We build training equipment to order for technical colleges and technology centres, one customer at a time.
They now ask for a mobile robot: a self-driving base and a cabinet with a six-axis arm on it, which trainees can drive, program and open up.

1. We expect to sell ten a year. Each may cost us €60,000 to build.
2. It drives indoors in dry rooms, at 0.9 m/s or more, over floor joints and cable strips up to 5 mm high.
3. It passes an 800 mm door: at most 750 mm wide and 1,100 mm long with the arm stowed. The lifts allow 250 kg.
4. The arm carries 7 kg at its tool flange, tool included. The flange follows ISO 9409-1-31.5-4-M5.
5. With the tool pointing down, it picks parts off a 900 mm high bench, up to 300 mm beyond the robot's own side. It stands free, with no props, and must not lift a wheel.
6. It has a flat top for trays and the hand terminal, 850 to 1,150 mm above the floor.
7. An air gripper on 5 bar holds parts 30 to 45 mm across and up to 1.5 kg, and keeps hold of them if the air fails. The air is made on board.
8. It runs three hours without a cable at 600 W on average, on 24 V, and recharges within ten hours from a 230 V, 10 A outlet.
9. It stops for people on every side, and brakes before power is cut. Finger gaps follow ISO 13854. Its state can be seen from all four sides.
10. We own the arm's drawings and supply its spares. Trainees must reach the drives' adjustments with hand tools, the arm in place.
11. We mill, turn, weld, saw, and cut and bend sheet. Nearby firms cast, forge, mould, extrude, print, form plastic sheet, grind, harden, coat and make circuit boards.

**Design reasoning**

**What the bench and the door fix**

With the tool pointing down, wrist and gripper take 159 mm, so over a 900 mm bench the wrist centre stands at 1,059 mm. I choose 350 mm from shoulder to elbow, then 351 mm to the wrist with a 42 mm offset. Stretched out, that reaches 350 + √(351² + 42²) = 703 mm. The cabinet is 630 by 930 mm, which passes the door with room for screw heads and switches.

Three load cases size the rest: 7 kg held at full stretch, the arm braking on a free-standing base, and a 5 mm strip under the wheels.

**Sinking the arm into the cabinet**

The obvious place for the arm is on top of the deck, at 1,002 mm. Its shoulder is 399 mm above its foot and would then be at 1,401 mm. The horizontal reach over the bench would fall to √(703² − 342²) = 614 mm, or 296 mm beyond the side: too short. It would also raise the arm by 307 mm. So the foot stands inside, at 695 mm, and the shoulder at 1,094 mm. The reach beyond the side becomes 384 mm.

The price is a hole in the deck. The turning shoulder sweeps a 292 mm circle. A 342 mm opening leaves the 25 mm finger gap, and a printed tub beneath keeps hands and parts out of the cabinet.

The cabinet is 30 mm aluminium profile, sawn and screwed. A welded box would be stiffer, but each customer wants other fittings, and slots take them without new drawings. The arm has its own load path: a 15 mm plate, two cross beams, four 30 by 60 mm columns and two solid bars, bolted to the base. With the arm pointing forward, the shoulder's 333 N m peak puts 333 / 0.254 / 2 = 0.66 kN on each column.

**Standing without props**

The rear castors can trail inward until they stand 165 mm from the centre line. With its centre 60 mm beyond the flange, the payload then hangs 845 − 165 = 680 mm outside them: 7 × 9.81 × 0.68 = 47 N m. The arm's links add about 40 N m. Against this stand some 195 kg × 9.81 × 0.165 = 316 N m. Standing still is safe; hard braking is not. The controller therefore holds J1, J2 and J3 to 75, 45 and 90 degrees a second, with acceleration limits that also apply in stops. I estimate a margin of 1.7 against lifting a wheel, still to be tested.

**Keeping the driven wheels on the floor**

Four omnidirectional wheels would steer more freely, but need four drives and costlier wheels. Two driven wheels and four castors do the job. On a rigid frame, a strip under a castor could lift a driven wheel. So each driven wheel shares a rocker with the front castor on its side. The pivot is 90 mm from the driven wheel and 200 to 280 mm from the castor's, depending on how it trails, so 69 to 76% of the rocker's load presses on the driven wheel. A 5 mm strip tilts the rocker by about 1 degree; it has at least 3.1.

A hard moment is the rear castors, with about 40% of the weight, meeting the strip. A 125 mm wheel needs 0.43 of its load as push: about 380 N. The gear motors give 2 × 13 / 0.0625 = 416 N at their rating. The driven wheels carry at least 0.6 × 0.69 of the weight, 914 N, so they need a friction of 380 / 914 = 0.42; that grip is to be tested too.

**Six joints, and what each must hold**

Strain wave reducers with crossed roller bearings carry each link. They are hollow on J1 to J5, and the harness passes inside the arm.

- J1 turns upright and works only against inertia: about 15 N m at its permitted acceleration, of 137.
- J2 holds 7 × 9.81 × 0.845 = 58 N m of payload and an estimated 71 N m of links. That is 129 of the reducer's rated 137 N m. Speeding up at its permitted 75 degrees a second squared adds about 11 N m: 140, over the rating but under the 333 N m peak. The motor gives 2.4 × 100 = 240 N m before losses.
- J3 holds about 53 of 67 N m; its motor gives 1.27 × 100 × 32/28 = 145 N m.
- J4 and J5 each hold about 10 of 18 N m, the wrist's own weight included. Each motor gives 0.32 × 80 = 26 N m before losses, which leave about 18.
- J6 gives 5.4 N m, which allows the payload's centre to lie 79 mm off its axis.

J2, J3 and J5 have a reducer on one side and a ball bearing on the other, so links are held at both ends. Their cables pass through the bearing side. J3, J4 and J5 are belt-driven, which puts their motors beside the axis and keeps the joints narrow. J1, J2 and J6 drive straight.

**Making ten a year**

The links are sand castings in A356, milled at seats and faces. Milling them from solid would turn most of each block into chips; die casting tools would never pay. Sand asks for 1.5 degrees of draft and walls of about 6 mm.

The arm's shaped covers are printed PA12, which needs no tool. The base's cover and skirts are ABS, drawn over simple raised tools with 3 degrees of draft. Its frame is welded from laser-cut 5052 sheet and 6061 bar. Threads and bores that must line up are cut after welding.

**A grip that outlasts the air**

A 40 mm piston with a 12 mm rod draws both jaws shut through bell cranks. At 5 bar it pulls 0.5 × π/4 × (40² − 12²) = 572 N, or 286 N a jaw before friction. Two springs push the same way, with at least 54 N a jaw. With rubber pads at a friction of 0.5, the springs alone hold 54 N; a 1.5 kg part weighs 15 N. The jaws open from 27 to 39 mm, or from 39 to 51 mm with the fingers one hole further out. With only one finger moved they cover 33 to 45 mm, 3 mm off centre.

**Power, stops and lights**

One battery would let a long arm job strand the base, so there are two: 40 Ah for the base and 80 Ah for arm, compressor and controls. Two 270-degree scanners at diagonal corners watch all round the base. A third watches the end that the arm faces, from on top of the deck. Light strips lie in the slot through which the low scanners look. Stop buttons act on a safety relay that is to brake arm and base before it cuts their power.

**Building and opening it**

The base comes first, then the cabinet frame, heavy units, arm, gripper and panels. Belts are tensioned by sliding motor plates behind covers and a hatch. A hatch in the lower arm leads to the J2 and J3 plugs. The base battery lifts out through the cabinet floor once the front panel, the lower side panels and the arm controller are out.

**Check against the brief**

- Cost: not costed; the parts list has to be priced against the €60,000 before release. Sand castings, printed covers, simple forming tools, stock profile and two driven wheels serve it.
- Speed: met, 1.1 m/s. Strips of 5 mm: to be tested.
- Size: met, about 636 by 960 mm over screw heads and switches. Mass: estimated at 225 kg, to be weighed.
- Payload: held still, within each joint's rated torque by calculation, but J2 has under a tenth in hand and passes its rating while speeding up. Its average torque over a working cycle and the bearings' tilting loads have to be worked out before release; to be tested. The flange is to the standard.
- Bench reach: met, 384 mm beyond the side. The arm stands toward the rear and, with the tool pointing down, cannot reach past the front end. No lifted wheel: to be tested.
- Deck: height met, 1,002 mm. The room for trays beside the pendant holder, scanner and coiled cable has to be checked against the trays' size.
- Gripper: range met, 27 to 51 mm in three settings. Air on board: met, from a 6 bar compressor. Holding without air: to be tested.
- Running time: 3 hours allow 640 W from the arm's battery and 320 W from the base's. Met on capacity; the split is to be tested.
- Charging: 80 Ah / 12 A = 6.7 hours plus the taper, at 4 of the outlet's 10 A; met.
- People: the base is covered all round; the blind spots are to be tested. At bench height the need is missed: the upper scanner cannot see behind the arm. Before release, a second one must watch that side; its place, clear of the moving arm, and its input on the safety relay have to be worked out. Finger gaps: met round the shoulder in the deck's opening, 25 mm; missed between the arm's links, which close to under 20 mm at the ends of J2 and J3. Between a lowered arm and the deck only the controller keeps a gap. For both places I prescribe safety-rated limits in the controller, which stop the arm with 25 mm still open. The bench reach keeps its 84 mm in hand: with the lower arm level, its fork reaches 64 mm below the shoulder's height and clears the deck by 1,094 − 64 − 1,002 = 28 mm, and the wrist still gets 350 + √(351² + 42² − 35²) − 318 = 384 mm beyond the side. J2 is then 45 degrees from its nearer end, and J3 over 120. The angles at which the limits must stop J2 and J3 have to be worked out before release; until then the gaps between the links, and the one between a lowered arm and the deck, stay missed. The model still lacks the second upper scanner, and its joint ranges are those without these limits. Braking before power is cut: not shown yet. J1 needs 75 / 100 = 0.75 s to stop, and J3 as long, so the relay's delay must be longer; the base's ramp has to be worked out with it. Lights on four sides: met.
- Adjustments: met for all three belts. Work on the base's other electrics still means lifting off the cabinet. Its motor controller is wired to the computer; unless all its settings can be made from there, it needs an access opening.
- Spares: the drawings are ours, but the J1, J2 and J6 motors are made to order, so we must stock them. The outside tool hoses are wearing parts.

design.py (build123d, millimetres) builds the pieces and their assembly, and ends with product, the parts list, where each made piece names the folder of its shop programs. Its other words: bodies: what moves as one, the first standing still; joins: how the copies of a body hold; joints: a tree, each at 0 in the pose drawn; stops: copies that meet at the end of a range; loops: pins that close a linkage; couples: gears, screws, belts and cables; rolls: how it runs on the floor; springs: their two ends; order: each copy with the way it comes from, and how far; show: about six seconds of the product at work; along: threaded on before the wire is fixed; yearly: how many are made in a year; spec: the ratings, loads, sizes and flows of such a product; drives: what moves each axis; tools: tool points with their payload; harnesses: wires and cables with their ends, holds and runs, cut to length. Part 1 of 5:

FILE: design.py
"""Mobile manipulator: a differential-drive base, a profile cabinet and a six-axis arm with an air gripper.

Base, cabinet and links are each drawn with x forward (the way the arm points), y to the left and z up.
"""
import math
from collections import defaultdict, namedtuple
from contextlib import contextmanager

from build123d import *


FORE, AFT, LEFT, RIGHT, UP, DOWN = (1, 0, 0), (-1, 0, 0), (0, 1, 0), (0, -1, 0), (0, 0, 1), (0, 0, -1)
PITCH = {2.5: 0.45, 3: 0.5, 4: 0.7, 5: 0.8, 6: 1, 8: 1.25, 10: 1.5, 12: 1.75}
TAP_DRILL = {2.5: 2.05, 3: 2.5, 4: 3.3, 5: 4.2, 6: 5, 8: 6.8, 10: 8.5, 12: 10.2}
CLEAR = {2.5: 2.9, 3: 3.4, 4: 4.5, 5: 5.5, 6: 6.6, 8: 9, 10: 11, 12: 13.5}
DRAFT = 1.5  # degrees, on sand castings
SLOPE = math.tan(math.radians(DRAFT))
LEAD_IN, PIN_GIVE = 0.5, 0.5
EDGE_BREAK = 0.3  # at 45 degrees, on the open cut edges of panels, decks, floor, tub and lower arm, which are too large to tumble
CUT = Mode.SUBTRACT


# ---------------------------------------------------------------- features, used inside BuildPart
def facing(at, way, across=None):
    """A place whose z points along way."""
    return Location(Plane(at, x_dir=across or (LEFT if abs(way[0]) > 0.9 else FORE), z_dir=way))


def ring(pcd, count, z=0, start=0, on=Location()):
    """Places on a bolt circle; count may be a list of angles."""
    angles = [start + 360 * k / count for k in range(count)] if isinstance(count, int) else count
    return [on * Rot(0, 0, a) * Pos(pcd / 2, 0, z) for a in angles]


def corners(dx, dy, x=0, y=0):
    return [(x + i * dx / 2, y + j * dy / 2) for i in (-1, 1) for j in (-1, 1)]


def on_top(points, z, way=UP):
    return [facing((x, y, z), way) for x, y in points]


def on_side(points, y, way=None):
    return [facing((x, y, z), way or (LEFT if y > 0 else RIGHT)) for x, z in points]


def on_end(points, x, way=None):
    return [facing((x, y, z), way or (FORE if x > 0 else AFT)) for y, z in points]


def lifted(places, z):
    return [p * Pos(0, 0, z) for p in places]


def flipped(places):
    return [p * Rot(180, 0, 0) for p in places]


def boss(d, z0, z1, *places, mode=Mode.ADD):
    with Locations(*lifted(places or [Location()], (z0 + z1) / 2)):
        Cylinder(d / 2, abs(z1 - z0), mode=mode)


def bore(d, z0, z1, *places):
    boss(d, z0, z1, *places, mode=CUT)


def tap(size, depth, *places):
    """Blind threads, drilled three pitches deeper."""
    bore(size, -depth, 0, *places)
    bore(TAP_DRILL[size], -depth - 3 * PITCH[size], -depth, *places)


def taper(d0, d1, z0, z1, *places, mode=Mode.ADD):
    with Locations(*lifted(places or [Location()], (z0 + z1) / 2)):
        Cone(d0 / 2, d1 / 2, z1 - z0, mode=mode)


def ream(d, depth, *places):
    """Blind pin holes, which end in the drill's point."""
    bore(d, -depth, 0, *places)
    taper(0, d, -depth - 0.3 * d, -depth, *places, mode=CUT)


def pin_slot(d, depth, place):
    """For the second of two dowels: it gives along x, and only keeps the piece from turning."""
    with BuildSketch(Plane(place), mode=Mode.PRIVATE) as slot:
        SlotCenterToCenter(2 * PIN_GIVE, d)
    extrude(slot.sketch, -depth, mode=CUT)


def seat(d, depth, place):
    """A fitting bore with its lead-in."""
    bore(d, -depth, 0, place)
    taper(d, d + 2 * LEAD_IN, -LEAD_IN, 0, place, mode=CUT)


def countersink(size, *places):
    """For ISO 10642."""
    taper(size, 2.24 * size, -0.62 * size, 0, *places, mode=CUT)


def block(x0, x1, y0, y1, z0, z1, r=0, about=Axis.Z, mode=Mode.ADD):
    with BuildPart(mode=Mode.PRIVATE) as box:
        with Locations(((x0 + x1) / 2, (y0 + y1) / 2, (z0 + z1) / 2)):
            Box(abs(x1 - x0), abs(y1 - y0), abs(z1 - z0))
        if r:
            fillet(box.edges().filter_by(about) if about else box.edges(), r)
    add(box.part, mode=mode)


def hexagon(flats, z0, z1, mode=Mode.ADD):
    with BuildSketch(Plane.XY.offset(z0), mode=Mode.PRIVATE) as section:
        RegularPolygon(flats / 2, 6, major_radius=False)
    extrude(section.sketch, z1 - z0, mode=mode)


def turned(profile, mode=Mode.ADD):
    """Revolves a closed run of (diameter, z) about z."""
    with BuildSketch(Plane.XZ, mode=Mode.PRIVATE) as section:
        Polygon(*[(d / 2, z) for d, z in profile], align=None)
    revolve(section.sketch, Axis.Z, mode=mode)


def side(y):
    """The plane of a side view: its x and y are the link's x and z."""
    return Plane.XZ.offset(-y)


def outline(circles, plane=Plane.XY, grow=0):
    """Arcs and tangents round circles (u, v, radius) that are listed anticlockwise."""
    def rim(c, a):
        return plane.from_local_coords((c[0] + (c[2] + grow) * math.cos(a), c[1] + (c[2] + grow) * math.sin(a)))

    pairs = list(zip(circles, [*circles[1:], circles[0]]))
    normals = [math.atan2(b[1] - a[1], b[0] - a[0]) - math.acos((a[2] - b[2]) / math.dist(a[:2], b[:2])) for a, b in pairs]
    edges = []
    for k, (a, b) in enumerate(pairs):
        start, end = normals[k - 1], normals[k]
        edges.append(Edge.make_three_point_arc(rim(a, start), rim(a, start + (end - start) % math.tau / 2), rim(a, end)))
        edges.append(Edge.make_line(rim(a, end), rim(b, end)))
    return Face(Wire(edges))


def prism(circles, y0, y1, grow=0, mode=Mode.ADD):
    extrude(outline(circles, side(y0), grow), y1 - y0, dir=LEFT, mode=mode)


def drafted(circles, y0, y1, true_at, grow=0, mode=Mode.ADD):
    """A side outline that has its size at y = +-true_at and is widest at the parting, y = 0."""
    levels = (y0, 0, y1) if y0 * y1 < 0 else (y0, y1)
    loft([outline(circles, side(y), grow + (true_at - abs(y)) * SLOPE) for y in levels], ruled=True, mode=mode)


def crowned(u0, u1, v0, v1, r):
    """Circles of a cross section with corners r, whose u sides stand highest at v = 0."""
    rise = 1 + 1.5 * SLOPE * (max(-v0, v1) - r)
    return [(u1 - r - rise, v0 + r, r), (u1 - r, 0, r), (u1 - r - rise, v1 - r, r), (u0 + r + rise, v1 - r, r), (u0 + r, 0, r), (u0 + r + rise, v0 + r, r)]


def radial(centre, radius, angle):
    return centre[0] + radius * math.cos(math.radians(angle)), centre[1] + radius * math.sin(math.radians(angle))


def plate(t, size, r, holes, at=(0, 0)):
    """A flat blank; holes are (diameter, points)."""
    with BuildSketch(mode=Mode.PRIVATE) as blank:
        with Locations(at):
            RectangleRounded(*size, r)
        for d, points in holes:
            with Locations(*points):
                Circle(d / 2, mode=CUT)
    extrude(blank.sketch, t)


def folded(path, t, y0, y1, inner=1):
    """A strip along the centre line path (x, z), bent with an inner radius of so many thicknesses."""
    with BuildSketch(side(y1), mode=Mode.PRIVATE) as section:
        with BuildLine():
            FilletPolyline(*path, radius=(inner + 0.5) * t)
        trace(line_width=t)
    extrude(section.sketch, y1 - y0, dir=RIGHT)


def socket(mouth, width, height, deep):
    with Locations(mouth * Pos(0, 0, -deep / 2)):
        Box(width + 2, height + 2, deep)
    with Locations(mouth * Pos(0, 0, -1.5)):
        Box(width, height, 3, mode=CUT)


def rounded(points, plane=Plane.XY):
    """A polygon of (u, v, corner radius)."""
    with BuildSketch(plane, mode=Mode.PRIVATE) as shape:
        Polygon(*[p[:2] for p in points], align=None)
        for u, v, r in points:
            if r:
                fillet(vertices().sort_by_distance((u, v))[0], r)
    return shape.sketch


def both(*places):
    """The places and their twins, half a turn about z away."""
    return [Rot(0, 0, a) * p for a in (0, 180) for p in places]


# ---------------------------------------------------------------- bought units in a case
Unit = namedtuple("Unit", "size screw pitch ports at_end", defaults=[0])  # ports: name and plug, in rows on the top, or on the rear end about that share of the height
EAR, EAR_T, SOCKET_H = 14, 3, 5
MOUTH = {"SB50": (36, 17), "XT60": (16, 9), "Mega-Fit": (19, 14), "Mini-Fit": (10, 10), "Micro-Fit": (11, 8), "pluggable": (24, 12), "RJ45": (14, 14),
         "USB-A": (17, 9), "C13": (26, 18), "M12": (16, 16), "heavy-duty": (74, 44), "XT90": (22, 11), "Micro-Fit 2x4": (14, 8), "Micro-Fit 2x9": (29, 8), "M17": (22, 22)}


def ports(unit):
    length, width, height = unit.size
    face = facing((-length / 2, 0, unit.at_end * height), AFT) if unit.at_end else Pos(0, 0, height)
    along, across = (width, 0.6 * height) if unit.at_end else (length, width)
    columns = min(len(unit.ports), int(along // unit.pitch))
    rows = math.ceil(len(unit.ports) / columns)
    return {name: face * Pos((k % columns - (columns - 1) / 2) * unit.pitch, (k // columns - (rows - 1) / 2) * across / rows, SOCKET_H) for k, name in enumerate(unit.ports)}


def sockets(unit):
    for name, mouth in ports(unit).items():
        if unit.ports[name] == "fitting":
            boss(11, -SOCKET_H, 0, mouth)
        else:
            socket(mouth, *MOUTH.get(unit.ports[name], MOUTH[unit.ports[name].split()[0]]), SOCKET_H)


def ear_holes(unit, at=Location(), z=0):
    length, width, _ = unit.size
    points = corners(length + EAR, width - 20) if width > 90 else [(s * (length + EAR) / 2, 0) for s in (-1, 1)]
    return [at * p for p in on_top(points, z)]


def cased(unit, ribs=0):
    """A case with a screwing ear at each end, its sockets, and cooling ribs along its sides."""
    x, y, height = unit.size[0] / 2, unit.size[1] / 2, unit.size[2]
    with BuildPart() as case:
        block(-x, x, -y, y, 0, height, 3, Axis.X)
        block(-x - EAR, x + EAR, -y, y, 0, EAR_T, 4)
        bore(CLEAR[unit.screw], 0, EAR_T, *ear_holes(unit))
        sockets(unit)
        if ribs:
            with Locations(*[(0, s * y, height * (k + 1) / (ribs + 1)) for s in (-1, 1) for k in range(ribs)]):
                Box(2 * x - 16, 6, 0.4 * height / ribs, mode=CUT)
    return case.part


# ---------------------------------------------------------------- sizes: base
BASE_L, BASE_W, BASE_H, BASE_R = 890, 580, 352, 55
GROUND_CLEAR, LIP_Z, LEDGE_Z, COVER_Z, SHOULDER_Z = 50, 138, 180, 212, 310
LOAD_AREA = (770, 480)
SKIN, FORM_DRAFT, SKIRT_DEPTH = 2.5, 3, 45
FORM_SLOPE = math.tan(math.radians(FORM_DRAFT))
WHEEL_D, WHEEL_W, TRACK = 125, 32, 445
AXLE_Z = WHEEL_D / 2
CASTOR_X, CASTOR_Y, CASTOR_H, CASTOR_TRAIL, CASTOR_STEM = 330, 205, 145, 40, 12
TYRE_ROOM = (154, 10)  # diameter and height of the relief under the skirts' lips, in which a lifted castor swivels
SCANNER_AT, SCANNER_D, SCANNER_Z = Pos(388, 233) * Rot(0, 0, 45), 90, (152, 215, 295)
SCANNER_SCREWS = [(10, 0), (-34, -20), (-34, 20)]
LEVELLER, LEVEL_GAP = 12, 3  # each scanner is drawn up against three hollow screws, M12 x 1, which level its beam
GUARD_Z, GUARD_SCREWS = (142, 186), [(352, -224), (379, -195)]

# Skirts and light strips, each drawn with x outward: turn, rim, ends of the lip, arch at its top and foot, brackets, half length of the light
Skirt = namedtuple("Skirt", "turn rim lip arch brackets light")
SIDE, END = Skirt(90, 240, (-370, 385), (202, 186), 98, 338), Skirt(0, 395, (-230, 212), (124, 102), 55, 180)
DIFFUSER_T, DIFFUSER_BACK, SKIRT_SCREWS = 3, 35, [(-16, -25), (-16, 25)]

# Welded frame
DECK_T, FRAME_T, TUB_T, POST = 6, 5, 4, 30
LOAD_WASHER_T, RIB = 6, (15, 25)
DECK_UNDER, FRAME_TOP = LEDGE_Z - DECK_T, BASE_H - LOAD_WASHER_T
POST_X, POST_Y, TUB_X, TUB_Y = 305, 148, 235, 130
POST_POINTS, INTERFACE = corners(2 * POST_X, 2 * POST_Y), (-62, 0)
LOAD_BLOCK_X, LOAD_BLOCK_H = -175, 50  # with the rear posts, the blocks carry the arm's pedestal
LOAD_POINTS = POST_POINTS + [(LOAD_BLOCK_X, s * POST_Y) for s in (-1, 1)]
WALL_WINDOW, CAMERA_Z, CAMERA_EYES = (-150, 235), 262, (-28, 0, 28)

# Each rocker carries a drive wheel and the front castor of its side; the rear castors, under the arm, are fixed to the frame
PIVOT, SHAFT_D, BUSH = (90, 95), 20, (23, 30, 16.5, 1.5)  # bush: outside, flange, length, flange thickness
ROCKER_Y, ROCKER_T, ROCKER_BOSS, PAD_T, PAD_W, END_PLAY = 186, 10, (172, 212), 12, 50, 0.5
SHAFT_HALF, SHAFT_BOSS_L = ROCKER_BOSS[1] + BUSH[3] + END_PLAY, ROCKER_BOSS[0] - BUSH[3] - END_PLAY - TUB_Y
ROCKER_TOP, ROCKER_SWING, BUFFER_H = CASTOR_H + PAD_T, (-3.1, 3.9), 10
BUFFERS = [(x, s * y) for s in (1, -1) for x, y in ((0, ROCKER_Y + ROCKER_T / 2), (208, 192))]
GEAR_OFFSET, GEAR_L, GEAR_MOTOR_L, GEAR_SCREWS, AXLE_D, HUB = 52, 40, 170, corners(48, 48, 0, 52), 17, (-22.5, 4)
GEAR_MOTOR_PORTS = {"power": facing((0, GEAR_OFFSET + 43, -124), LEFT), "encoder": facing((0, GEAR_OFFSET + 43, -156), LEFT)}

# Electrics of the base
BATTERY = Unit((260, 180, 130), 5, 50, {"out": "SB50"}, 0.64)
CONTACTOR = Unit((70, 90, 55), 4, 34, {"aux": "Mini-Fit 2x1", "coils": "Micro-Fit 2x4", "charge": "XT60", "in": "SB50", "out": "XT90", "key": "Micro-Fit 2x2",
                                       "logic": "Micro-Fit 2x2"})
MOTOR_CONTROLLER = Unit((136, 96, 36), 4, 32, {"usb": "USB-A", "right encoder": "Micro-Fit 2x3", "right power": "Mega-Fit 2x3", "left encoder": "Micro-Fit 2x3",
                                                "speed": "RJ45", "in": "XT90", "left power": "Mega-Fit 2x3", "logic": "Micro-Fit 2x2"})
SAFETY_CONTROLLER = Unit((96, 66, 50), 4, 30, {"rear": "pluggable 3.81 6", "in": "pluggable 3.81 2", "coils": "Micro-Fit 2x4",
                                               "lan": "RJ45", "front": "pluggable 3.81 6", "link": "Micro-Fit 2x4", "speed": "RJ45"})
COMPUTER = Unit((160, 110, 40), 4, 28, {"in": "Mini-Fit 2x1", "motors": "USB-A", "camera": "USB-A", "signals": "Micro-Fit 2x3", "lan": "RJ45"})
ROUTER = Unit((96, 70, 28), 4, 28, {"safety": "RJ45", "arm": "RJ45", "in": "Mini-Fit 2x1", "computer": "RJ45", "rear": "RJ45", "front": "RJ45"})
WALL_FACE = POST_Y + FRAME_T / 2
ON_DECK = {"Contactor unit": (CONTACTOR, Pos(-76, 98, LEDGE_Z)), "Motor controller": (MOTOR_CONTROLLER, Pos(-210, 78, LEDGE_Z)),
           "Safety controller": (SAFETY_CONTROLLER, Pos(-90, -104, LEDGE_Z))}
ON_WALL = {"Computer": (COMPUTER, (10, 272)), "Router": (ROUTER, (190, 262))}
BATTERY_AT, STRAP_T, STRAP_W, STRAP_X, STRAP_SCREW = Pos(162, 0, LEDGE_Z), 2, 30, 50, 107
STRAP_GAP, STRAP_EYES, FRAME_EARTH = 2, both(Pos(STRAP_SCREW, 0, STRAP_T)), Pos(-110, -20, LEDGE_Z)
POWER_BOARD, POWER_BOARD_HOLES, POWER_BOARD_AT = (110, 70), corners(100, 60), Pos(-225, -70, LEDGE_Z)
CAMERA_FOOT, CAMERA_BACK = [(-324, -22), (-324, 22)], -408
BATTERY_HATCH = (0, 298, -122, 122)  # x and y from and to: the battery lifts out through cover and cabinet floor, under the arm's controller
ISOLATOR_AT, ISOLATOR_HALF = Pos(BASE_R - BASE_L / 2, BASE_W / 2 - BASE_R, 270) * Rot(0, 0, 135), 28  # in the rear left corner, x outward
ISOLATOR_SCREWS, ISOLATOR_STUDS = on_top([(-6, -36), (-6, 36)], -ISOLATOR_HALF), on_top([(-24, -15), (-24, 15)], ISOLATOR_HALF + 3)
ISOLATOR_SHAFT, KNOB_WEB = facing((47, 0, 0), FORE), 10
KNOB_HOLE = ISOLATOR_AT * facing((BASE_R, 0, 0), FORE)


def strap_holes(at, z=0):
    return [at * p for p in on_top(corners(2 * STRAP_X, 2 * STRAP_SCREW), z)]


def skirt_screws(skirt, z):
    return [Pos(skirt.rim + x, s * skirt.brackets + y, z) for s in (-1, 1) for x, y in SKIRT_SCREWS]


def scanner_beside(skirt):
    return Rot(0, 0, -skirt.turn) * SCANNER_AT


def castors_behind(skirt):
    axes = [Rot(0, 0, -skirt.turn) * Pos(*p, LIP_Z) for p in corners(2 * CASTOR_X, 2 * CASTOR_Y)]
    return [p for p in axes if p.position.X > 0]


DECK_THREADS = {3: [POWER_BOARD_AT * Pos(*p) for p in POWER_BOARD_HOLES], 4: [p for unit, at in ON_DECK.values() for p in ear_holes(unit, at)] + [FRAME_EARTH],
                5: strap_holes(BATTERY_AT) + both(*on_top(GUARD_SCREWS, LEDGE_Z)) + on_top(CAMERA_FOOT, LEDGE_Z)
                + both(*[Rot(0, 0, skirt.turn) * p for skirt in (SIDE, END) for p in skirt_screws(skirt, LEDGE_Z)]), 6: on_top(BUFFERS, LEDGE_Z)}
WALL_THREADS = [p for unit, at in ON_WALL.values() for p in ear_holes(unit, Pos(*at), FRAME_T)]


# ---------------------------------------------------------------- base: bodywork
def cover_form(inset=0, past=0):
    """The outside, or with inset the tool's face, carried on past the trimmed edge."""
    grow, rise = past * FORM_SLOPE - inset, BASE_H - SHOULDER_Z
    with BuildPart() as form:
        with BuildSketch(Plane.XY.offset(COVER_Z - past)):
            RectangleRounded(BASE_L + 2 * grow, BASE_W + 2 * grow, BASE_R + grow)
        extrude(amount=SHOULDER_Z - COVER_Z + past - inset, taper=FORM_DRAFT)
        fillet(form.edges().group_by(Axis.Z)[-1], 8 - inset)
        spread = rise * math.tan(math.radians(20)) - 0.7 * inset
        with BuildSketch(Plane.XY.offset(SHOULDER_Z - inset)):
            RectangleRounded(LOAD_AREA[0] + 2 * spread, LOAD_AREA[1] + 2 * spread, 30 + spread)
        extrude(amount=rise, taper=20)
        fillet(form.edges().group_by(Axis.Z)[-1], 8 - inset)
    return form.part


def camera_eyes():
    return on_end([(y, CAMERA_Z) for y in CAMERA_EYES], -BASE_L / 2)


def make_top_cover():
    with BuildPart() as cover:
        add(cover_form())
        add(cover_form(SKIN, 1), mode=CUT)
        bore(33, -SKIN, 0, *on_top(LOAD_POINTS, BASE_H))
        bore(50, -SKIN, 0, *on_top([INTERFACE], BASE_H))  # cables to the cabinet
        bore(22, -8, 0, *camera_eyes())
        bore(26, -10, 0, KNOB_HOLE)
        block(*BATTERY_HATCH, BASE_H - SKIN, BASE_H, 9, mode=CUT)
    return cover.part


def skirt_form(skirt, inset=0, past=0):
    (start, end), (top, foot) = skirt.lip, skirt.arch
    rim = rounded([(start, LEDGE_Z, 12), (start, LIP_Z, 12), (-top, LIP_Z, 50), (-foot, GROUND_CLEAR, 14), (foot, GROUND_CLEAR, 14),
                   (top, LIP_Z, 50), (end, LIP_Z, 12), (end, LEDGE_Z, 12)])
    with BuildPart() as form:
        with BuildSketch(Plane.YZ.offset(skirt.rim - past)):
            add(rim)
            if inset:
                offset(amount=past * FORM_SLOPE - inset)
        extrude(amount=SKIRT_DEPTH + past - inset, taper=FORM_DRAFT)
        fillet(form.edges().group_by(Axis.X)[-1], 6 - inset)
    return form.part


def skirt_shell(skirt):
    with BuildPart() as shell:
        add(skirt_form(skirt))
        add(skirt_form(skirt, SKIN, 1), mode=CUT)
        bore(SCANNER_D + 4, LIP_Z - 1, LEDGE_Z + 1, scanner_beside(skirt))
        bore(TYRE_ROOM[0], -1, TYRE_ROOM[1], *castors_behind(skirt))
    return shell.part


def make_side_skirt():
    return skirt_shell(SIDE)


def make_end_skirt():
    return skirt_shell(END)


def make_skirt_bracket():
    """Bonded into a skirt; x from the skirt's rim"""
    x, z = SKIRT_DEPTH - SKIN - FRAME_T / 2, DECK_UNDER - FRAME_T / 2
    with BuildPart() as bracket:
        folded([(SKIRT_SCREWS[0][0] - 14, z), (x, z), (x, 90)], FRAME_T, -40, 40, 1.5)
        bore(6.5, -FRAME_T, 0, *on_top(SKIRT_SCREWS, DECK_UNDER))
    return bracket.part


def diffuser(skirt):
    x, z, edge = skirt.rim - DIFFUSER_BACK, LEDGE_Z + DIFFUSER_T / 2, skirt.rim + SKIRT_DEPTH - 5
    scanner = scanner_beside(skirt)
    with BuildPart() as strip:
        folded([(edge, z), (x, z), (x, COVER_Z + 2)], DIFFUSER_T, -skirt.light, skirt.light)
        block(skirt.rim, edge, 0, math.copysign(skirt.light + 20, scanner.position.Y), LEDGE_Z, LEDGE_Z + DIFFUSER_T)
        bore(SCANNER_D + 4, LEDGE_Z, LEDGE_Z + DIFFUSER_T, scanner)
    return strip.part


def make_side_diffuser():
    return diffuser(SIDE)


def make_end_diffuser():
    return diffuser(END)


def light_strip(skirt):
    x = skirt.rim - DIFFUSER_BACK - 6
    with BuildPart() as strip:
        block(x - 10, x, 30 - skirt.light, skirt.light - 30, LEDGE_Z, LEDGE_Z + 12, 1, Axis.Y)
        with Locations(Plane.YZ.offset(x) * Pos(0, LEDGE_Z + 7)), GridLocations(33, 0, (skirt.light - 30) // 17, 1):
            Box(5, 5, 3)
    return strip.part


def make_side_light_strip():
    return light_strip(SIDE)


def make_end_light_strip():
    return light_strip(END)


def make_corner_guard():
    """Drawn at the front right corner."""
    x0, y0, x1, y1 = SIDE.light + 1, -END.light - 1, END.rim + SKIRT_DEPTH + 2, -SIDE.rim - SKIRT_DEPTH - 2
    low, top = GUARD_Z

    def plan_view(inset, z):
        return rounded([(x0, y0, 0), (x0, y1 + inset, 0), (x1 - inset, y1 + inset, BASE_R - 3 - inset), (x1 - inset, y0, 0)], Plane.XY.offset(z))

    with BuildPart() as guard:
        extrude(plan_view(0, low), top - low)
        fillet(guard.edges().group_by(Axis.Z)[-1].sort_by_distance((x1, y1, top))[:3], 4)
        extrude(plan_view(5, low), LEDGE_Z - low, mode=CUT)
        block(x0, SIDE.lip[1] + 1, y1, y0, low, LEDGE_Z, mode=CUT)
        block(x0, x1, END.lip[0] - 1, y0, low, LEDGE_Z, mode=CUT)
        bore(CLEAR[5], LEDGE_Z, top, *on_top(GUARD_SCREWS, 0))
        countersink(5, *on_top(GUARD_SCREWS, top))
    return guard.part


# ---------------------------------------------------------------- base: frame and rockers
def make_frame_deck():
    with BuildPart() as deck:
        block(2 - END.rim, END.rim - 2, 2 - SIDE.rim, SIDE.rim - 2, DECK_UNDER, LEDGE_Z, 10)
        bore(SCANNER_D + 4, DECK_UNDER, LEDGE_Z, *both(SCANNER_AT))
        block(-24, 24, -82, 82, DECK_UNDER, LEDGE_Z, 15, mode=CUT)  # motor cables
        block(75, 215, -60, 60, DECK_UNDER, LEDGE_Z, 20, mode=CUT)  # hand hole under the battery
        for size, places in DECK_THREADS.items():
            bore(size, -DECK_T, 0, *places)
    return deck.part


def make_frame_tub():
    """Drawn with its x across the base."""
    x, z = TUB_Y - TUB_T / 2, GROUND_CLEAR + TUB_T / 2
    with BuildPart() as tub:
        folded([(-x, DECK_UNDER), (-x, z), (x, z), (x, DECK_UNDER)], TUB_T, -TUB_X, TUB_X, 1.5)
        bore(94, -TUB_Y, TUB_Y, facing((0, 0, AXLE_Z + GEAR_OFFSET), FORE))
        bore(SHAFT_D + 1, -TUB_Y, TUB_Y, facing((0, -PIVOT[0], PIVOT[1]), FORE))
    return tub.part


def make_tub_end():
    y, z = TUB_Y - TUB_T, GROUND_CLEAR + TUB_T
    with BuildPart() as wall:
        extrude(rounded([(-y, DECK_UNDER, 0), (-y, z, 8), (y, z, 8), (y, DECK_UNDER, 0)]), TUB_T)
    return wall.part


def frame_wall(half, windows):
    with BuildSketch(mode=Mode.PRIVATE) as blank:
        with Locations((0, (LEDGE_Z + FRAME_TOP) / 2)):
            Rectangle(2 * half - POST, FRAME_TOP - LEDGE_Z)
        with Locations(*windows):
            RectangleRounded(110, 80, 25, mode=CUT)
    extrude(blank.sketch, FRAME_T)


def make_frame_side():
    with BuildPart() as wall:
        frame_wall(POST_X, [WALL_WINDOW])
        block(LOAD_BLOCK_X - POST / 2 - 0.2, LOAD_BLOCK_X + POST / 2 + 0.2, FRAME_TOP - LOAD_BLOCK_H, FRAME_TOP, 0, FRAME_T, mode=CUT)
        bore(4, -FRAME_T, 0, *WALL_THREADS)
    return wall.part


def make_frame_end():
    with BuildPart() as wall:
        frame_wall(POST_Y, [(0, CAMERA_Z)])
    return wall.part


def load_bar(low):
    with BuildPart() as post:
        block(-POST / 2, POST / 2, -POST / 2, POST / 2, low, FRAME_TOP)
        tap(12, 28, Pos(0, 0, FRAME_TOP))
    return post.part


def make_load_post():
    return load_bar(LEDGE_Z)


def make_load_block():
    return load_bar(FRAME_TOP - LOAD_BLOCK_H)


def make_scanner_arm():
    """From the scanner's axis; its notch is welded round a load post."""
    with BuildPart() as arm:
        extrude(outline([(4, 0, 20), (-40, 26, 8), (-104, 24, 4), (-104, -24, 4), (-40, -26, 8)]), FRAME_T)
        with Locations(SCANNER_AT.inverse() * Pos(POST_X - POST / 2, POST_Y - POST / 2)):
            Box(2 * POST, 2 * POST, 20, mode=CUT)
        bore(LEVELLER, 0, FRAME_T, *on_top(SCANNER_SCREWS, 0))
    return arm.part


def make_isolator_arm():
    """From the axis of the cover's corner; its notch is welded round a load post."""
    with BuildPart() as arm:
        extrude(outline([(4, -35, 8), (4, 35, 8), (-30, 35, 8), (-114, 20, 4), (-114, -20, 4), (-30, -35, 8)]), FRAME_T)
        from_base = ISOLATOR_AT.inverse() * Pos(0, 0, ISOLATOR_AT.position.Z)
        with Locations(from_base * Pos(POST / 2 - POST_X, POST_Y - POST / 2)):
            Box(2 * POST, 2 * POST, 20, mode=CUT)
        bore(12, 0, FRAME_T, *[from_base * Pos(-x, -y) for x, y in GUARD_SCREWS])  # for the driver
        bore(4, 0, FRAME_T, *lifted(ISOLATOR_SCREWS, ISOLATOR_HALF))
    return arm.part


def sleeve_profile(outer, inner, length):
    return [(inner + 1, length), (outer - 1, length), (outer, length - LEAD_IN), (outer, 0), (inner, 0), (inner, length - LEAD_IN)]


SLEEVES = {"castor": (32, 12, DECK_UNDER - CASTOR_H), "shaft": (36, SHAFT_D, SHAFT_BOSS_L), "rocker": (36, BUSH[0], ROCKER_BOSS[1] - ROCKER_BOSS[0])}


def sleeve(kind):
    with BuildPart() as part:
        turned(sleeve_profile(*SLEEVES[kind]))
    return part.part


def make_castor_boss():
    return sleeve("castor")


CROSS_RIB_L, CASTOR_RIB_L = 378, 96


def rib(length):
    with BuildPart() as bar:
        block(-RIB[0] / 2, RIB[0] / 2, -RIB[1] / 2, RIB[1] / 2, 0, length)
    return bar.part


def make_cross_rib():
    return rib(CROSS_RIB_L)


def make_castor_rib():
    return rib(CASTOR_RIB_L)


def make_shaft_boss():
    return sleeve("shaft")


def make_rocker_boss():
    return sleeve("rocker")


def make_rocker_arm():
    low = AXLE_Z - 30
    with BuildPart() as arm:
        extrude(rounded([(120, CASTOR_H, 40), (40, ROCKER_TOP, 40), (-40, ROCKER_TOP, 15), (-40, 60, 20), (-24, low, 20), (24, low, 20),
                         (48, 54, 30), (150, 66, 40), (255, 126, 5), (255, CASTOR_H, 2)]), ROCKER_T)
        bore(SLEEVES["rocker"][0] + 0.2, 0, ROCKER_T, Pos(*PIVOT))
        bore(40.3, 0, ROCKER_T, Pos(0, AXLE_Z), Pos(150, 108))
        bore(CLEAR[6], 0, ROCKER_T, *[Pos(x, y + AXLE_Z) for x, y in GEAR_SCREWS])
    return arm.part


def make_castor_pad():
    with BuildPart() as pad:
        y = PAD_W / 2 - 12
        extrude(outline([(0, 0, 16), (60, -y, 12), (128, -y, 12), (128, y, 12), (60, y, 12)]), PAD_T)
        bore(12, 0, PAD_T)
    return pad.part


def make_rocker_shaft():
    with BuildPart() as shaft:
        boss(SHAFT_D - 0.04, -SHAFT_HALF, SHAFT_HALF)
        chamfer(shaft.edges().filter_by(GeomType.CIRCLE), 1)
        tap(8, 16, Pos(0, 0, SHAFT_HALF), facing((0, 0, -SHAFT_HALF), DOWN))
    return shaft.part


def strap_line(battery):
    x, low, top, end = (battery.size[1] + STRAP_T + 1) / 2, STRAP_T / 2, battery.size[2] + STRAP_GAP + STRAP_T / 2, STRAP_SCREW + 9
    return [(-end, low), (-x, low), (-x, top), (x, top), (x, low), (end, low)]


def strap(battery):
    """Drawn with its x across the battery."""
    with BuildPart() as part:
        folded(strap_line(battery), STRAP_T, -STRAP_W / 2, STRAP_W / 2)
        bore(CLEAR[5], -STRAP_T, 0, *STRAP_EYES)
    return part.part


def make_battery_strap():
    return strap(BATTERY)


CAMERA_SCREWS = on_end([(-22.5, CAMERA_Z), (22.5, CAMERA_Z)], CAMERA_BACK, FORE)


def make_camera_bracket():
    x, back, z = CAMERA_FOOT[0][0] - 15, CAMERA_BACK + 1, COVER_Z + 20
    with BuildPart() as bracket:
        folded([(x + 23, LEDGE_Z + 1), (x, LEDGE_Z + 1), (x, z), (back, z), (back, CAMERA_Z + 12)], 2, -33, 33)
        bore(CLEAR[5], 0, 2, *on_top(CAMERA_FOOT, LEDGE_Z))
        bore(CLEAR[3], 0, 2, *CAMERA_SCREWS)
    return bracket.part


# ---------------------------------------------------------------- base: bought parts
def make_flanged_bush():
    outer, flange, length, t = BUSH
    with BuildPart() as bush:
        turned([(SHAFT_D, t), (flange, t), (flange, 0), (outer + 0.04, 0), (outer + 0.04, t - length), (SHAFT_D, t - length)])
    return bush.part


def rubber_buffer(d, height, size, stud):
    with BuildPart() as buffer:
        boss(d, 0, height)
        boss(size, -stud, 0)
    return buffer.part


def make_rocker_buffer():
    return rubber_buffer(20, BUFFER_H, 6, DECK_T)


def make_gear_motor():
    """From its mounting face; the motor lies above the output"""
    motor = Pos(0, GEAR_OFFSET)
    with BuildPart() as case:
        extrude(outline([(0, 0, 27), (0, GEAR_OFFSET, 42)]), GEAR_L, dir=DOWN)
        boss(76, -140, -GEAR_L, motor)  # motor and brake
        boss(72, -GEAR_MOTOR_L, -140, motor)  # encoder
        boss(40, 0, 4)
        bore(22.4, -30, 4)
        bore(6, -12, 0, *on_top(GEAR_SCREWS, 0))
        for mouth, plug in zip(GEAR_MOTOR_PORTS.values(), ("Mega-Fit", "Micro-Fit")):
            socket(mouth, *MOUTH[plug], 9)
    return case.part


WHEEL_AT = TRACK / 2 - ROCKER_Y
AXLE_END = WHEEL_AT + HUB[1] - 0.5


def make_gear_motor_shaft():
    with BuildPart() as shaft:
        boss(22, -29.8, WHEEL_AT + HUB[0])
        boss(AXLE_D - 0.02, 0, AXLE_END)
        chamfer(shaft.edges().sort_by(Axis.Z)[-1], LEAD_IN)
        block(0, AXLE_D / 2 + 2, -2.5, 2.5, AXLE_END - 23, AXLE_END - 3)  # key DIN 6885, 5 x 5 x 20
        bore(8, -16, 0, Pos(0, 0, AXLE_END))
    return shaft.part


def tyre(rim, web):
    """A tread on a dished wheel."""
    with BuildPart(mode=Mode.PRIVATE) as wheel:
        boss(WHEEL_D, -WHEEL_W / 2, WHEEL_W / 2)
        fillet(wheel.edges().filter_by(GeomType.CIRCLE), 8)
        taper(rim - 8, rim, web / 2, WHEEL_W / 2, Location(), Rot(180, 0, 0), mode=CUT)
    add(wheel.part)


def make_drive_wheel():
    with BuildPart() as wheel:
        tyre(96, 8)
        boss(40, *HUB)
        bore(14, -4, 4, *ring(64, 6))
        bore(AXLE_D, *HUB)
        block(0, AXLE_D / 2 + 2.3, -2.5, 2.5, *HUB, mode=CUT)
    return wheel.part


def make_castor_head():
    with BuildPart() as head:
        boss(12, 0, CASTOR_STEM)
        hexagon(27, -6, 0)
        boss(20, -12, -6)
        boss(34, -15, -12)
    return head.part


def make_castor_fork():
    axle = (CASTOR_TRAIL, AXLE_Z - CASTOR_H)
    with BuildPart() as fork:
        turned([(20.2, -6.1), (46, -6.1), (58, -11), (58, -20), (36, -20), (36, -11.9), (20.2, -11.9)])
        for y in (-WHEEL_W / 2 - 5, WHEEL_W / 2 + 2):
            prism([(-12, -20, 6), (*axle, 13), (16, -20, 6)], y, y + 3)
        boss(12, -WHEEL_W / 2 - 7, WHEEL_W / 2 + 7, *on_side([axle], 0))
    return fork.part


def make_castor_wheel():
    with BuildPart() as wheel:
        tyre(98, 26)
        taper(88, 30, 13, WHEEL_W / 2 + 1.8, Location(), Rot(180, 0, 0))  # thread guards
        bore(12.1, -WHEEL_W, WHEEL_W)
    return wheel.part


SCANNER_PORT, SCANNER_DATA = facing((-62, 28, 262), AFT), facing((-62, 28, 236), AFT)


def make_safety_scanner():
    _, low, top = SCANNER_Z
    with BuildPart() as case:
        extrude(outline([(0, 0, SCANNER_D / 2), (-46, 38, 6), (-46, -38, 6)], Plane.XY.offset(low)), top - low)
        bore(5, -9, 0, *on_top(SCANNER_SCREWS, top))
        boss(12, -10, 0, SCANNER_PORT, SCANNER_DATA)
    return case.part


def make_levelling_screw():
    with BuildPart() as screw:
        boss(LEVELLER, 0, LEVEL_GAP + FRAME_T)
        hexagon(6, 0, LEVEL_GAP + FRAME_T, CUT)
    return screw.part


def make_scanner_window():
    low, top, _ = SCANNER_Z
    with BuildPart() as hood:
        turned([(0, low), (SCANNER_D - 6, low), (SCANNER_D, low + 3), (SCANNER_D, low + 22), (SCANNER_D - 4, low + 24), (72, top - 6), (82, top - 4), (82, top), (0, top)])
    return hood.part


CAMERA_PORT = facing((CAMERA_BACK - 10, -50, CAMERA_Z), RIGHT)


def make_depth_camera():
    with BuildPart() as camera:
        block(CAMERA_BACK - 25, CAMERA_BACK, -45, 45, CAMERA_Z - 12.5, CAMERA_Z + 12.5, 6, Axis.X)
        bore(12, -1, 0, *on_end([(y, CAMERA_Z) for y in CAMERA_EYES], CAMERA_BACK - 25))
        bore(3, -5, 0, *CAMERA_SCREWS)
        socket(CAMERA_PORT, 13, 7, SOCKET_H)
    return camera.part


def battery_case(unit):
    length, width, height = unit.size
    with BuildPart() as battery:
        block(-length / 2, length / 2, -width / 2, width / 2, 0, height, 5, None)
        block(STRAP_W / 2 + 0.5 - STRAP_X, STRAP_X - STRAP_W / 2 - 0.5, -70, 70, height, height + 3, 5)  # lid, between the straps
        sockets(unit)
    return battery.part


def make_battery():
    return battery_case(BATTERY)


def make_battery_isolator():
    with BuildPart() as switch:
        block(-36, 24, -30, 30, -ISOLATOR_HALF, ISOLATOR_HALF, 5)
        block(-20, 8, -42, 42, -ISOLATOR_HALF, EAR_T - ISOLATOR_HALF, 4)
        bore(CLEAR[4], 0, EAR_T, *ISOLATOR_SCREWS)
        for d, low, high in ((14, -3, 0), (6, 0, 11), (11, 2, 7)):  # terminals with their nuts
            boss(d, low, high, *ISOLATOR_STUDS)
        block(0, ISOLATOR_SHAFT.position.X, -4, 4, -4, 4)
        bore(4, -12, 0, ISOLATOR_SHAFT)
    return switch.part


def make_isolator_knob():
    """From the end of the square shaft."""
    with BuildPart() as knob:
        boss(70, 9, 23)
        fillet(knob.edges().sort_by(Axis.Z)[-1], 8)
        block(-8, 8, -30, 30, 12, 40, 6, None)
        boss(20, -11, 9)
        block(-4.05, 4.05, -4.05, 4.05, -11, 0, mode=CUT)
        bore(CLEAR[4], 0, KNOB_WEB)
        bore(8, KNOB_WEB, 40)
        bore(7, -8, 8, facing((0, 18, 31), FORE))  # for a padlock
    return knob.part


def make_battery_pad():
    with BuildPart() as pad:
        block(-12.5, 12.5, -80, 80, 0, 3)
    return pad.part


STUD_COLLAR = 5


def make_earth_stud():
    with BuildPart() as stud:
        add(make_weld_stud())
        boss(4, -5, 0)
    return stud.part


def make_weld_stud():
    with BuildPart() as stud:
        boss(4, 0, 14)
        boss(12, 0, 1.5)
        hexagon(8, 0, STUD_COLLAR)
        hexagon(7, STUD_COLLAR + 1, STUD_COLLAR + 6)
    return stud.part


def make_cover_pad():
    with BuildPart() as pad:
        block(-150, 280, -FRAME_T / 2, FRAME_T / 2, 0, 5)
    return pad.part


def make_contactor_unit():
    return cased(CONTACTOR)


def make_motor_controller():
    return cased(MOTOR_CONTROLLER, 3)


def make_safety_controller():
    return cased(SAFETY_CONTROLLER)


def make_computer():
    return cased(COMPUTER, 4)


def make_router():
    return cased(ROUTER)


def make_power_board():
    with BuildPart() as board:
        plate(1.6, POWER_BOARD, 2, [(3.2, POWER_BOARD_HOLES)])
    return board.part


# ---------------------------------------------------------------- sizes: cabinet
CABINET_L, CABINET_W, DECK_Z, PROFILE = 930, 630, 1002, 30
FLOOR_T, SILL_H, MID_RAIL_Z, PANEL_T, TOP_T, SEAM = 8, 15, 620, 3, 5, 1.5
IN_X, IN_Y, FLOOR_Z, EAVES_Z, HALF = CABINET_L / 2 - PROFILE, CABINET_W / 2 - PROFILE, BASE_H + FLOOR_T, DECK_Z - PROFILE, PROFILE / 2
SILL_Z, BEAM_Z = FLOOR_Z + SILL_H, MID_RAIL_Z + 2 * PROFILE
GROOVE = [(4.1, 0), (4.1, 2.2), (8.25, 2.2), (8.25, 5), (4.25, 9)]  # half of an 8 mm slot: across, deep
ARM_X, ARM_PLATE_T, FOOT_BOLTS = -258, 15, 160  # the arm's foot stands inside the cabinet
FOOT_DOWELS = [(55, -92), (55, 92)]
FOOT_SLOT = facing((*FOOT_DOWELS[1], 0), DOWN, LEFT)
SWING_SWEEP, FINGER_GAP = 292, 25  # the circle in which the swing turns, and the gap of ISO 13854 round it
SWING_ROOM = SWING_SWEEP + 2 * FINGER_GAP
ARM_Z = BEAM_Z + ARM_PLATE_T
BEAM_PITCH = 254
BEAM_X = (ARM_X - BEAM_PITCH / 2, ARM_X + BEAM_PITCH / 2)
LEGS = corners(BEAM_PITCH, 2 * POST_Y, ARM_X)
LEG_CORES, POST_CORES = [(x, y + s * HALF) for x, y in LEGS for s in (-1, 1)], corners(2 * IN_X + PROFILE, 2 * IN_Y + PROFILE)
SLEEPER_Z, SLEEPER_BOLTS = FLOOR_Z + PROFILE, (-POST_X, LOAD_BLOCK_X)  # a solid bar under each pair of columns
SILL_SCREWS = {IN_X: (-400, -150, 150, 400), IN_Y: (-250, 0, 250)}
BLOCK_REACH, BLOCK_L = 14, 22  # from a profile's face to the panel screw

# Panels: half the opening, its lower and upper edge, screws along the rails and up the posts
Panel = namedtuple("Panel", "half low high along up")
LOWER_PANEL = Panel(IN_X, SILL_Z, MID_RAIL_Z, (-350, 0, 350), 1)
UPPER_PANEL = Panel(IN_X, MID_RAIL_Z + PROFILE, EAVES_Z, (-350, 0, 350), 1)
END_PANEL = Panel(IN_Y, SILL_Z, EAVES_Z, (-200, 200), 2)
DECK_BLOCKS = ([facing((x, s * IN_Y, DECK_Z - HALF), DOWN, (0, -s, 0)) for x in (-395, -290, -220, 80, 395) for s in (-1, 1)]
               + [facing((s * IN_X, y, DECK_Z - HALF), DOWN, (-s, 0, 0)) for y in (-130, 130) for s in (-1, 1)])
DECK_SCREWS = [tuple((p * Pos(BLOCK_REACH, 0)).position)[:2] for p in DECK_BLOCKS]
WELL_DEPTH, WELL_LUGS = 122, [radial((0, 0), SWING_ROOM / 2 + 11, a) for a in (45, 135)]
WELL_SCREWS = [(ARM_X + x, s * y) for s in (1, -1) for x, y in WELL_LUGS]
FANS, FAN, FAN_SCREWS, STOP_AT, KEY_AT, INLET_AT = [(-195, 860), (195, 860)], 120, 105, (115, 765), (165, 765), (225, 765)  # on the rear panel
SWITCHES = {"Emergency stop": STOP_AT, "Key switch": KEY_AT, "Reset button": (90, 815), "Brake release switch": (240, 943), "Mode switch": (160, 943),
            "Axis selector": (-160, 943), "Arm release button": (-240, 943)}

# On the deck
DECK_SCANNER, DECK_SCANNER_SCREWS = Pos(405, -35, DECK_Z), corners(44, 70, -24)
HOLDER_AT, HOLDER, HOLDER_WALL, HOLDER_FLOOR = Pos(235, 58, DECK_Z), (136, 84, 195), 3, 8
HOLDER_SCREWS = [(-40, -30), (30, -30), (25, -170)]
PENDANT, PENDANT_FACE = (232, 176, 52), 52
PENDANT_PEGS, PEG_D, PEG_H = on_top([(PENDANT_FACE - PENDANT[2] / 2, y) for y in (-70, -140)], HOLDER_FLOOR), 10, 7
PENDANT_STOP = facing((PENDANT_FACE - 10, -140, HOLDER_FLOOR + PENDANT[1] - 10), (1, 0, 1), LEFT)
PENDANT_CABLE = facing((-45, -160, 46), AFT)
COIL_AT, COIL_R, COIL_TURNS, COIL_PITCH, COIL_START, DECK_GROMMET = (30, 55), 100, 5, 10, -38, (-60, -170)

# Units in the cabinet
ARM_CONTROLLER = Unit((420, 449, 310), 6, 84, {"mains": "C13", "safety": "Micro-Fit 2x9", "power": "heavy-duty", "signal": "M12 17", "valves": "M12 8",
                                               "spare": "RJ45", "pendant": "M17 17", "service": "RJ45", "lan": "RJ45", "release": "Micro-Fit 2x4"}, 0.48)
ARM_BATTERY = Unit((260, 180, 215), 5, 50, {"out": "SB50"}, 0.64)
INVERTER = Unit((280, 90, 150), 5, 120, {"out": "C13", "in": "SB50"})
COMPRESSOR = Unit((200, 90, 150), 5, 50, {"in": "Mini-Fit 2x1", "air": "fitting"})
CHARGER = Unit((BEAM_PITCH - EAR, 86, 60), 6, 56, {"in": "C13", "base": "XT60", "cabinet": "XT60", "mains on": "Micro-Fit 2x1"})
RECEIVER = Unit((BEAM_PITCH - EAR, 60, 135), 6, 40, {"out": "fitting", "in": "fitting"})
VALVE_BLOCK = Unit((100, 60, 50), 4, 24, {"1": "fitting", "2": "fitting", "air": "fitting", "coils": "M12 8", "3": "fitting", "4": "fitting"})
FUSE_BOX = Unit((200, 100, 50), 4, 46, {"inverter": "SB50", "battery": "SB50", "relay": "Micro-Fit 2x1", "compressor": "Mini-Fit 2x1",
                                        "charger": "XT60", "key": "Micro-Fit 2x1", "fan 2": "Micro-Fit 2x1", "fan 1": "Micro-Fit 2x1"})
SAFETY_RELAY = Unit((90, 96, 62), 4, 29, {"arm": "Micro-Fit 2x9", "base": "Micro-Fit 2x4", "in": "pluggable 3.81 2", "stop": "pluggable 3.81 4",
                                          "mains on": "pluggable 3.81 2", "scanner": "pluggable 3.81 6", "panel": "Micro-Fit 2x4"})
CONTROLLER_LIFT = 50  # on spacers, so that a key turns the two cabinet bolts under it
ON_FLOOR = {"Arm controller": (ARM_CONTROLLER, Pos(208, 0, FLOOR_Z)), "Inverter": (INVERTER, Pos(ARM_X, -232, FLOOR_Z)), "Compressor": (COMPRESSOR, Pos(ARM_X, 232, FLOOR_Z))}
ON_BEAMS = {"Charger": (CHARGER, Pos(ARM_X, -232, BEAM_Z)), "Air receiver": (RECEIVER, Pos(ARM_X, 236, BEAM_Z))}
VALVES_AT, ARM_BATTERY_AT = Pos(ARM_X, 146, ARM_Z), Pos(-292, 0, FLOOR_Z) * Rot(0, 0, 180)
GEAR_PLATE, GEAR_PLATE_T = facing((BEAM_X[1] + HALF, 0, 0), FORE), 5  # its x is the cabinet's y, its y the height
GEAR_PLATE_SCREWS, FUSE_BOX_AT, RAIL_AT, RAIL_L = corners(340, PROFILE, 0, MID_RAIL_Z + PROFILE), Pos(-80, 800, GEAR_PLATE_T), Pos(122, 800, GEAR_PLATE_T), 140
# Earth studs, each named after what its wire leads to
GEAR_PLATE_EARTHS = {"rear panel": (-182, 710), "floor": (188, 690), "left upper panel": (188, 720), "right upper panel": (-182, 736),
                     "front deck": (56, 850), "rear deck": (188, 845)}
FLOOR_EARTHS = {"switchgear": (-70, 250), "left lower panel": (60, 250), "right lower panel": (60, -250), "front panel": (390, 252), "inverter": (-60, -255), "foot": (-415, 222),
                "frame": (-62, 70)}
INVERTER_EARTH = facing((INVERTER.size[0] / 2, 0, 60), FORE)
RAIL_SCREWS = [RAIL_AT * Pos(s * (RAIL_L / 2 - 10), 0) for s in (-1, 1)]
SILLS = {IN_X: both(facing((0, IN_Y + HALF, FLOOR_Z), FORE)), IN_Y: both(Rot(0, 0, 90) * facing((0, IN_X + HALF, FLOOR_Z), FORE))}


def sill_holes(half, height):
    return on_side([(0, z) for z in SILL_SCREWS[half]], height, LEFT)


FLOOR_THREADS = {4: [sill * p for half, places in SILLS.items() for sill in places for p in sill_holes(half, 0)] + on_top(FLOOR_EARTHS.values(), FLOOR_Z),
                 5: strap_holes(ARM_BATTERY_AT), 6: []}
for floor_unit, floor_place in ON_FLOOR.values():
    FLOOR_THREADS[floor_unit.screw] += ear_holes(floor_unit, floor_place)


# ---------------------------------------------------------------- cabinet: profiles, drawn along z
def groove(x, y, turn):
    """The points of a slot in an anticlockwise outline; turn 0 is a slot in the lower side."""
    points = [(-u, v) for u, v in GROOVE] + GROOVE[::-1]
    return [tuple(round(c, 3) for c in (Pos(x, y) * Rot(0, 0, turn) * Pos(*p)).position)[:2] + (0,) for p in points]

# Sections: outline (x, y, corner radius), core holes, their diameter
Section = namedtuple("Section", "outline cores core")
QUARTER_ROUND = Section([(0, 0, 0), *groove(HALF, 0, 0), (PROFILE, 0, 0), (PROFILE, PROFILE, PROFILE - 0.1), (0, PROFILE, 0), *groove(0, HALF, 270)], [(HALF, HALF)], TAP_DRILL[6])
SQUARE = Section([(-HALF, -HALF, 2), *groove(0, -HALF, 0), (HALF, -HALF, 2), (HALF, HALF, 2), *groove(0, HALF, 180), (-HALF, HALF, 2), *groove(-HALF, 0, 270)], [(0, 0)], TAP_DRILL[8])
FLAT = Section([(-HALF, 0, 1), (HALF, 0, 1), (HALF, SILL_H, 2), *groove(0, SILL_H, 180), (-HALF, SILL_H, 2)], [], 0)
DOUBLE = Section([(-HALF, -PROFILE, 2), *groove(0, -PROFILE, 0), (HALF, -PROFILE, 2), *groove(HALF, -HALF, 90), *groove(HALF, HALF, 90), (HALF, PROFILE, 2),
                  *groove(0, PROFILE, 180), (-HALF, PROFILE, 2), *groove(-HALF, HALF, 270), *groove(-HALF, -HALF, 270)], [(0, -HALF), (0, HALF)], TAP_DRILL[8])
CORE_THREAD = 20


def core_ends(section, start, end):
    return on_top(section.cores, end) + on_top(section.cores, start, DOWN)


def profile_bar(section, start, end, thread=0):
    extrude(rounded(section.outline, Plane.XY.offset(start)), end - start)
    if section.cores:
        bore(section.core, start, end, *on_top(section.cores, 0))
    if thread:
        bore(thread, -CORE_THREAD, 0, *core_ends(section, start, end))


def quarter_round(start, end):
    with BuildPart() as bar:
        profile_bar(QUARTER_ROUND, start, end, 6)
    return bar.part


def make_corner_post():
    return quarter_round(FLOOR_Z, EAVES_Z)


def make_long_top_rail():
    return quarter_round(-IN_X, IN_X)


def make_end_top_rail():
    return quarter_round(-IN_Y, IN_Y)


def make_mid_rail():
    with BuildPart() as bar:
        profile_bar(SQUARE, -IN_X, IN_X)
    return bar.part


def sill_bar(half):
    with BuildPart() as bar:
        profile_bar(FLAT, -half, half)
        bore(CLEAR[4], 0, SILL_H, *sill_holes(half, 0))
    return bar.part


def make_long_sill():
    return sill_bar(IN_X)


def make_end_sill():
    return sill_bar(IN_Y)


BEAM_HOLES = on_side([(0, y) for x, y in LEG_CORES if x < ARM_X], PROFILE)


def make_cross_beam():
    with BuildPart() as bar:
        profile_bar(DOUBLE, -IN_Y, IN_Y)
        bore(8.2, -2 * PROFILE, 0, *BEAM_HOLES)
    return bar.part


def make_pedestal_column():
    with BuildPart() as bar:
        profile_bar(DOUBLE, SLEEPER_Z, MID_RAIL_Z, 8)
    return bar.part


SLEEPER_ENDS = BEAM_X[0] - HALF, BEAM_X[1] + HALF
SLEEPER_HOLES = {8: on_top(corners(BEAM_PITCH, PROFILE, ARM_X), SLEEPER_Z), 12: on_top([(x, 0) for x in SLEEPER_BOLTS], SLEEPER_Z)}


def make_pedestal_sleeper():
    with BuildPart() as bar:
        block(*SLEEPER_ENDS, -PROFILE, PROFILE, FLOOR_Z, SLEEPER_Z)
        for size, places in SLEEPER_HOLES.items():
            bore(CLEAR[size], -PROFILE, 0, *places)
    return bar.part


# ---------------------------------------------------------------- cabinet: plates and panels
def make_floor_plate():
    with BuildPart() as floor:
        block(-CABINET_L / 2, CABINET_L / 2, -CABINET_W / 2, CABINET_W / 2, BASE_H, FLOOR_Z, PROFILE)
        for d, points in ((CLEAR[12], LOAD_POINTS), (44, [INTERFACE])):
            bore(d, 0, FLOOR_T, *on_top(points, BASE_H))
        block(*BATTERY_HATCH, BASE_H, FLOOR_Z, 9, mode=CUT)
        for size, points in ((6, POST_CORES), (8, LEG_CORES)):
            bore(CLEAR[size], 0, FLOOR_T, *on_top(points, BASE_H))
            countersink(size, *on_top(points, BASE_H, DOWN))
        for size, places in FLOOR_THREADS.items():
            bore(size, -FLOOR_T, 0, *places)
    return floor.part


FOOT_HOLES, FOOT_PINS = on_top(corners(FOOT_BOLTS, FOOT_BOLTS, ARM_X), ARM_Z), on_top([(ARM_X + x, y) for x, y in FOOT_DOWELS], ARM_Z)


def make_arm_plate():
    with BuildPart() as part:
        block(BEAM_X[0] - HALF, BEAM_X[1] + HALF - 1, -POST_Y - PROFILE, POST_Y + PROFILE, BEAM_Z, ARM_Z, 8)
        bore(CLEAR[8], 0, ARM_PLATE_T, *on_top(LEG_CORES, BEAM_Z))
        bore(12, -ARM_PLATE_T, 0, *FOOT_HOLES)
        ream(8, 10, *FOOT_PINS)
        bore(4, -ARM_PLATE_T, 0, *ear_holes(VALVE_BLOCK, VALVES_AT))
    return part.part


def make_switchgear_plate():
    with BuildPart() as part:
        plate(GEAR_PLATE_T, (400, 244), 8, [(CLEAR[6], GEAR_PLATE_SCREWS)], (0, MID_RAIL_Z + 124))
        bore(4, -GEAR_PLATE_T, 0, *ear_holes(FUSE_BOX, FUSE_BOX_AT), *RAIL_SCREWS, *on_top(GEAR_PLATE_EARTHS.values(), GEAR_PLATE_T))
    return part.part


def panel_blocks(panel):
    """Where the blocks sit on the profiles round an opening; their x points into it."""
    heights = [panel.low + (panel.high - panel.low) * (2 * k + 1) / (2 * panel.up) for k in range(panel.up)]
    return ([Pos(x, z) * Rot(0, 0, a) for x in panel.along for z, a in ((panel.low, 90), (panel.high, 270))]
            + [Pos(x, z) * Rot(0, 0, a) for z in heights for x, a in ((-panel.half, 0), (panel.half, 180))])


def panel_screws(panel):
    return [p * Pos(BLOCK_REACH, 0) for p in panel_blocks(panel)]


def panel_blank(panel):
    holes = [tuple(p.position)[:2] for p in panel_screws(panel)]
    plate(PANEL_T, (2 * (panel.half - SEAM), panel.high - panel.low - 2 * SEAM), 2, [(CLEAR[5], holes)], (0, (panel.low + panel.high) / 2))


def plain_panel(panel):
    with BuildPart() as part:
        panel_blank(panel)
    return part.part


def make_lower_side_panel():
    return plain_panel(LOWER_PANEL)


def make_upper_side_panel():
    return plain_panel(UPPER_PANEL)


def make_front_panel():
    return plain_panel(END_PANEL)


FAN_HOLES = [p for at in FANS for p in corners(FAN_SCREWS, FAN_SCREWS, *at)]
INLET_HOLES, INLET_DEPTH = [(INLET_AT[0] + x, INLET_AT[1]) for x in (-20, 20)], 30


def make_rear_panel():
    """With vents, switches and the charging inlet"""
    with BuildPart() as part:
        panel_blank(END_PANEL)
        with BuildSketch():
            for x, z in FANS:
                for k in range(-5, 6):
                    with Locations((x, z + 9 * k)):
                        SlotOverall(2 * round(math.sqrt(56 ** 2 - (9 * k) ** 2)), 5)
            with Locations((0, 440)), GridLocations(120, 9, 3, 8):
                SlotOverall(105, 5)
            with Locations(INLET_AT):
                RectangleRounded(28, 32, 2)  # IEC 60320 C14 with fuse drawer
            for d, points in ((22.3, SWITCHES.values()), (CLEAR[4], FAN_HOLES), (CLEAR[3], INLET_HOLES)):
                with Locations(*points):
                    Circle(d / 2)
        extrude(amount=PANEL_T, mode=CUT)
    return part.part


def deck_half(way):
    """The deck parts at the arm's axis."""
    x0, x1 = sorted((ARM_X + way * 0.25, way * (IN_X - SEAM)))
    plate(TOP_T, (x1 - x0, 2 * (IN_Y - SEAM)), 2, [(CLEAR[5], deck_screws(way))], ((x0 + x1) / 2, 0))
    countersink(5, *on_top(deck_screws(way), TOP_T))
    bore(SWING_ROOM, 0, TOP_T, Pos(ARM_X, 0))


def deck_screws(way):
    return [p for p in DECK_SCREWS + WELL_SCREWS if way * (p[0] - ARM_X) > 0]


DECK_FITTINGS = [at * p for at, points in ((DECK_SCANNER, DECK_SCANNER_SCREWS), (HOLDER_AT, HOLDER_SCREWS)) for p in on_top(points, -TOP_T, DOWN)]


def make_front_deck():
    with BuildPart() as deck:
        deck_half(1)
        bore(CLEAR[5], 0, TOP_T, *[Pos(p.position.X, p.position.Y) for p in DECK_FITTINGS])
        port = (DECK_SCANNER * DECK_SCANNER_PORT).position
        bore(26, 0, TOP_T, Pos(*DECK_GROMMET), Pos(port.X, port.Y))
    return deck.part


def make_rear_deck():
    with BuildPart() as deck:
        deck_half(-1)
    return deck.part


def make_swing_well():
    """One half of the tub under the deck's opening, which keeps fingers and dropped parts out of the cabinet"""
    with BuildPart() as well:
        boss(SWING_ROOM + 5, -WELL_DEPTH, 0)
        boss(20, -12, 0, *on_top(WELL_LUGS, 0))
        bore(SWING_ROOM, 3 - WELL_DEPTH, 0)
        bore(FOOT_D - 4, -WELL_DEPTH, 0)
        bore(6, -9, 0, *on_top(WELL_LUGS, 0))  # for heat-set inserts
        split(bisect_by=side(0.5), keep=Keep.BOTTOM)
    return well.part
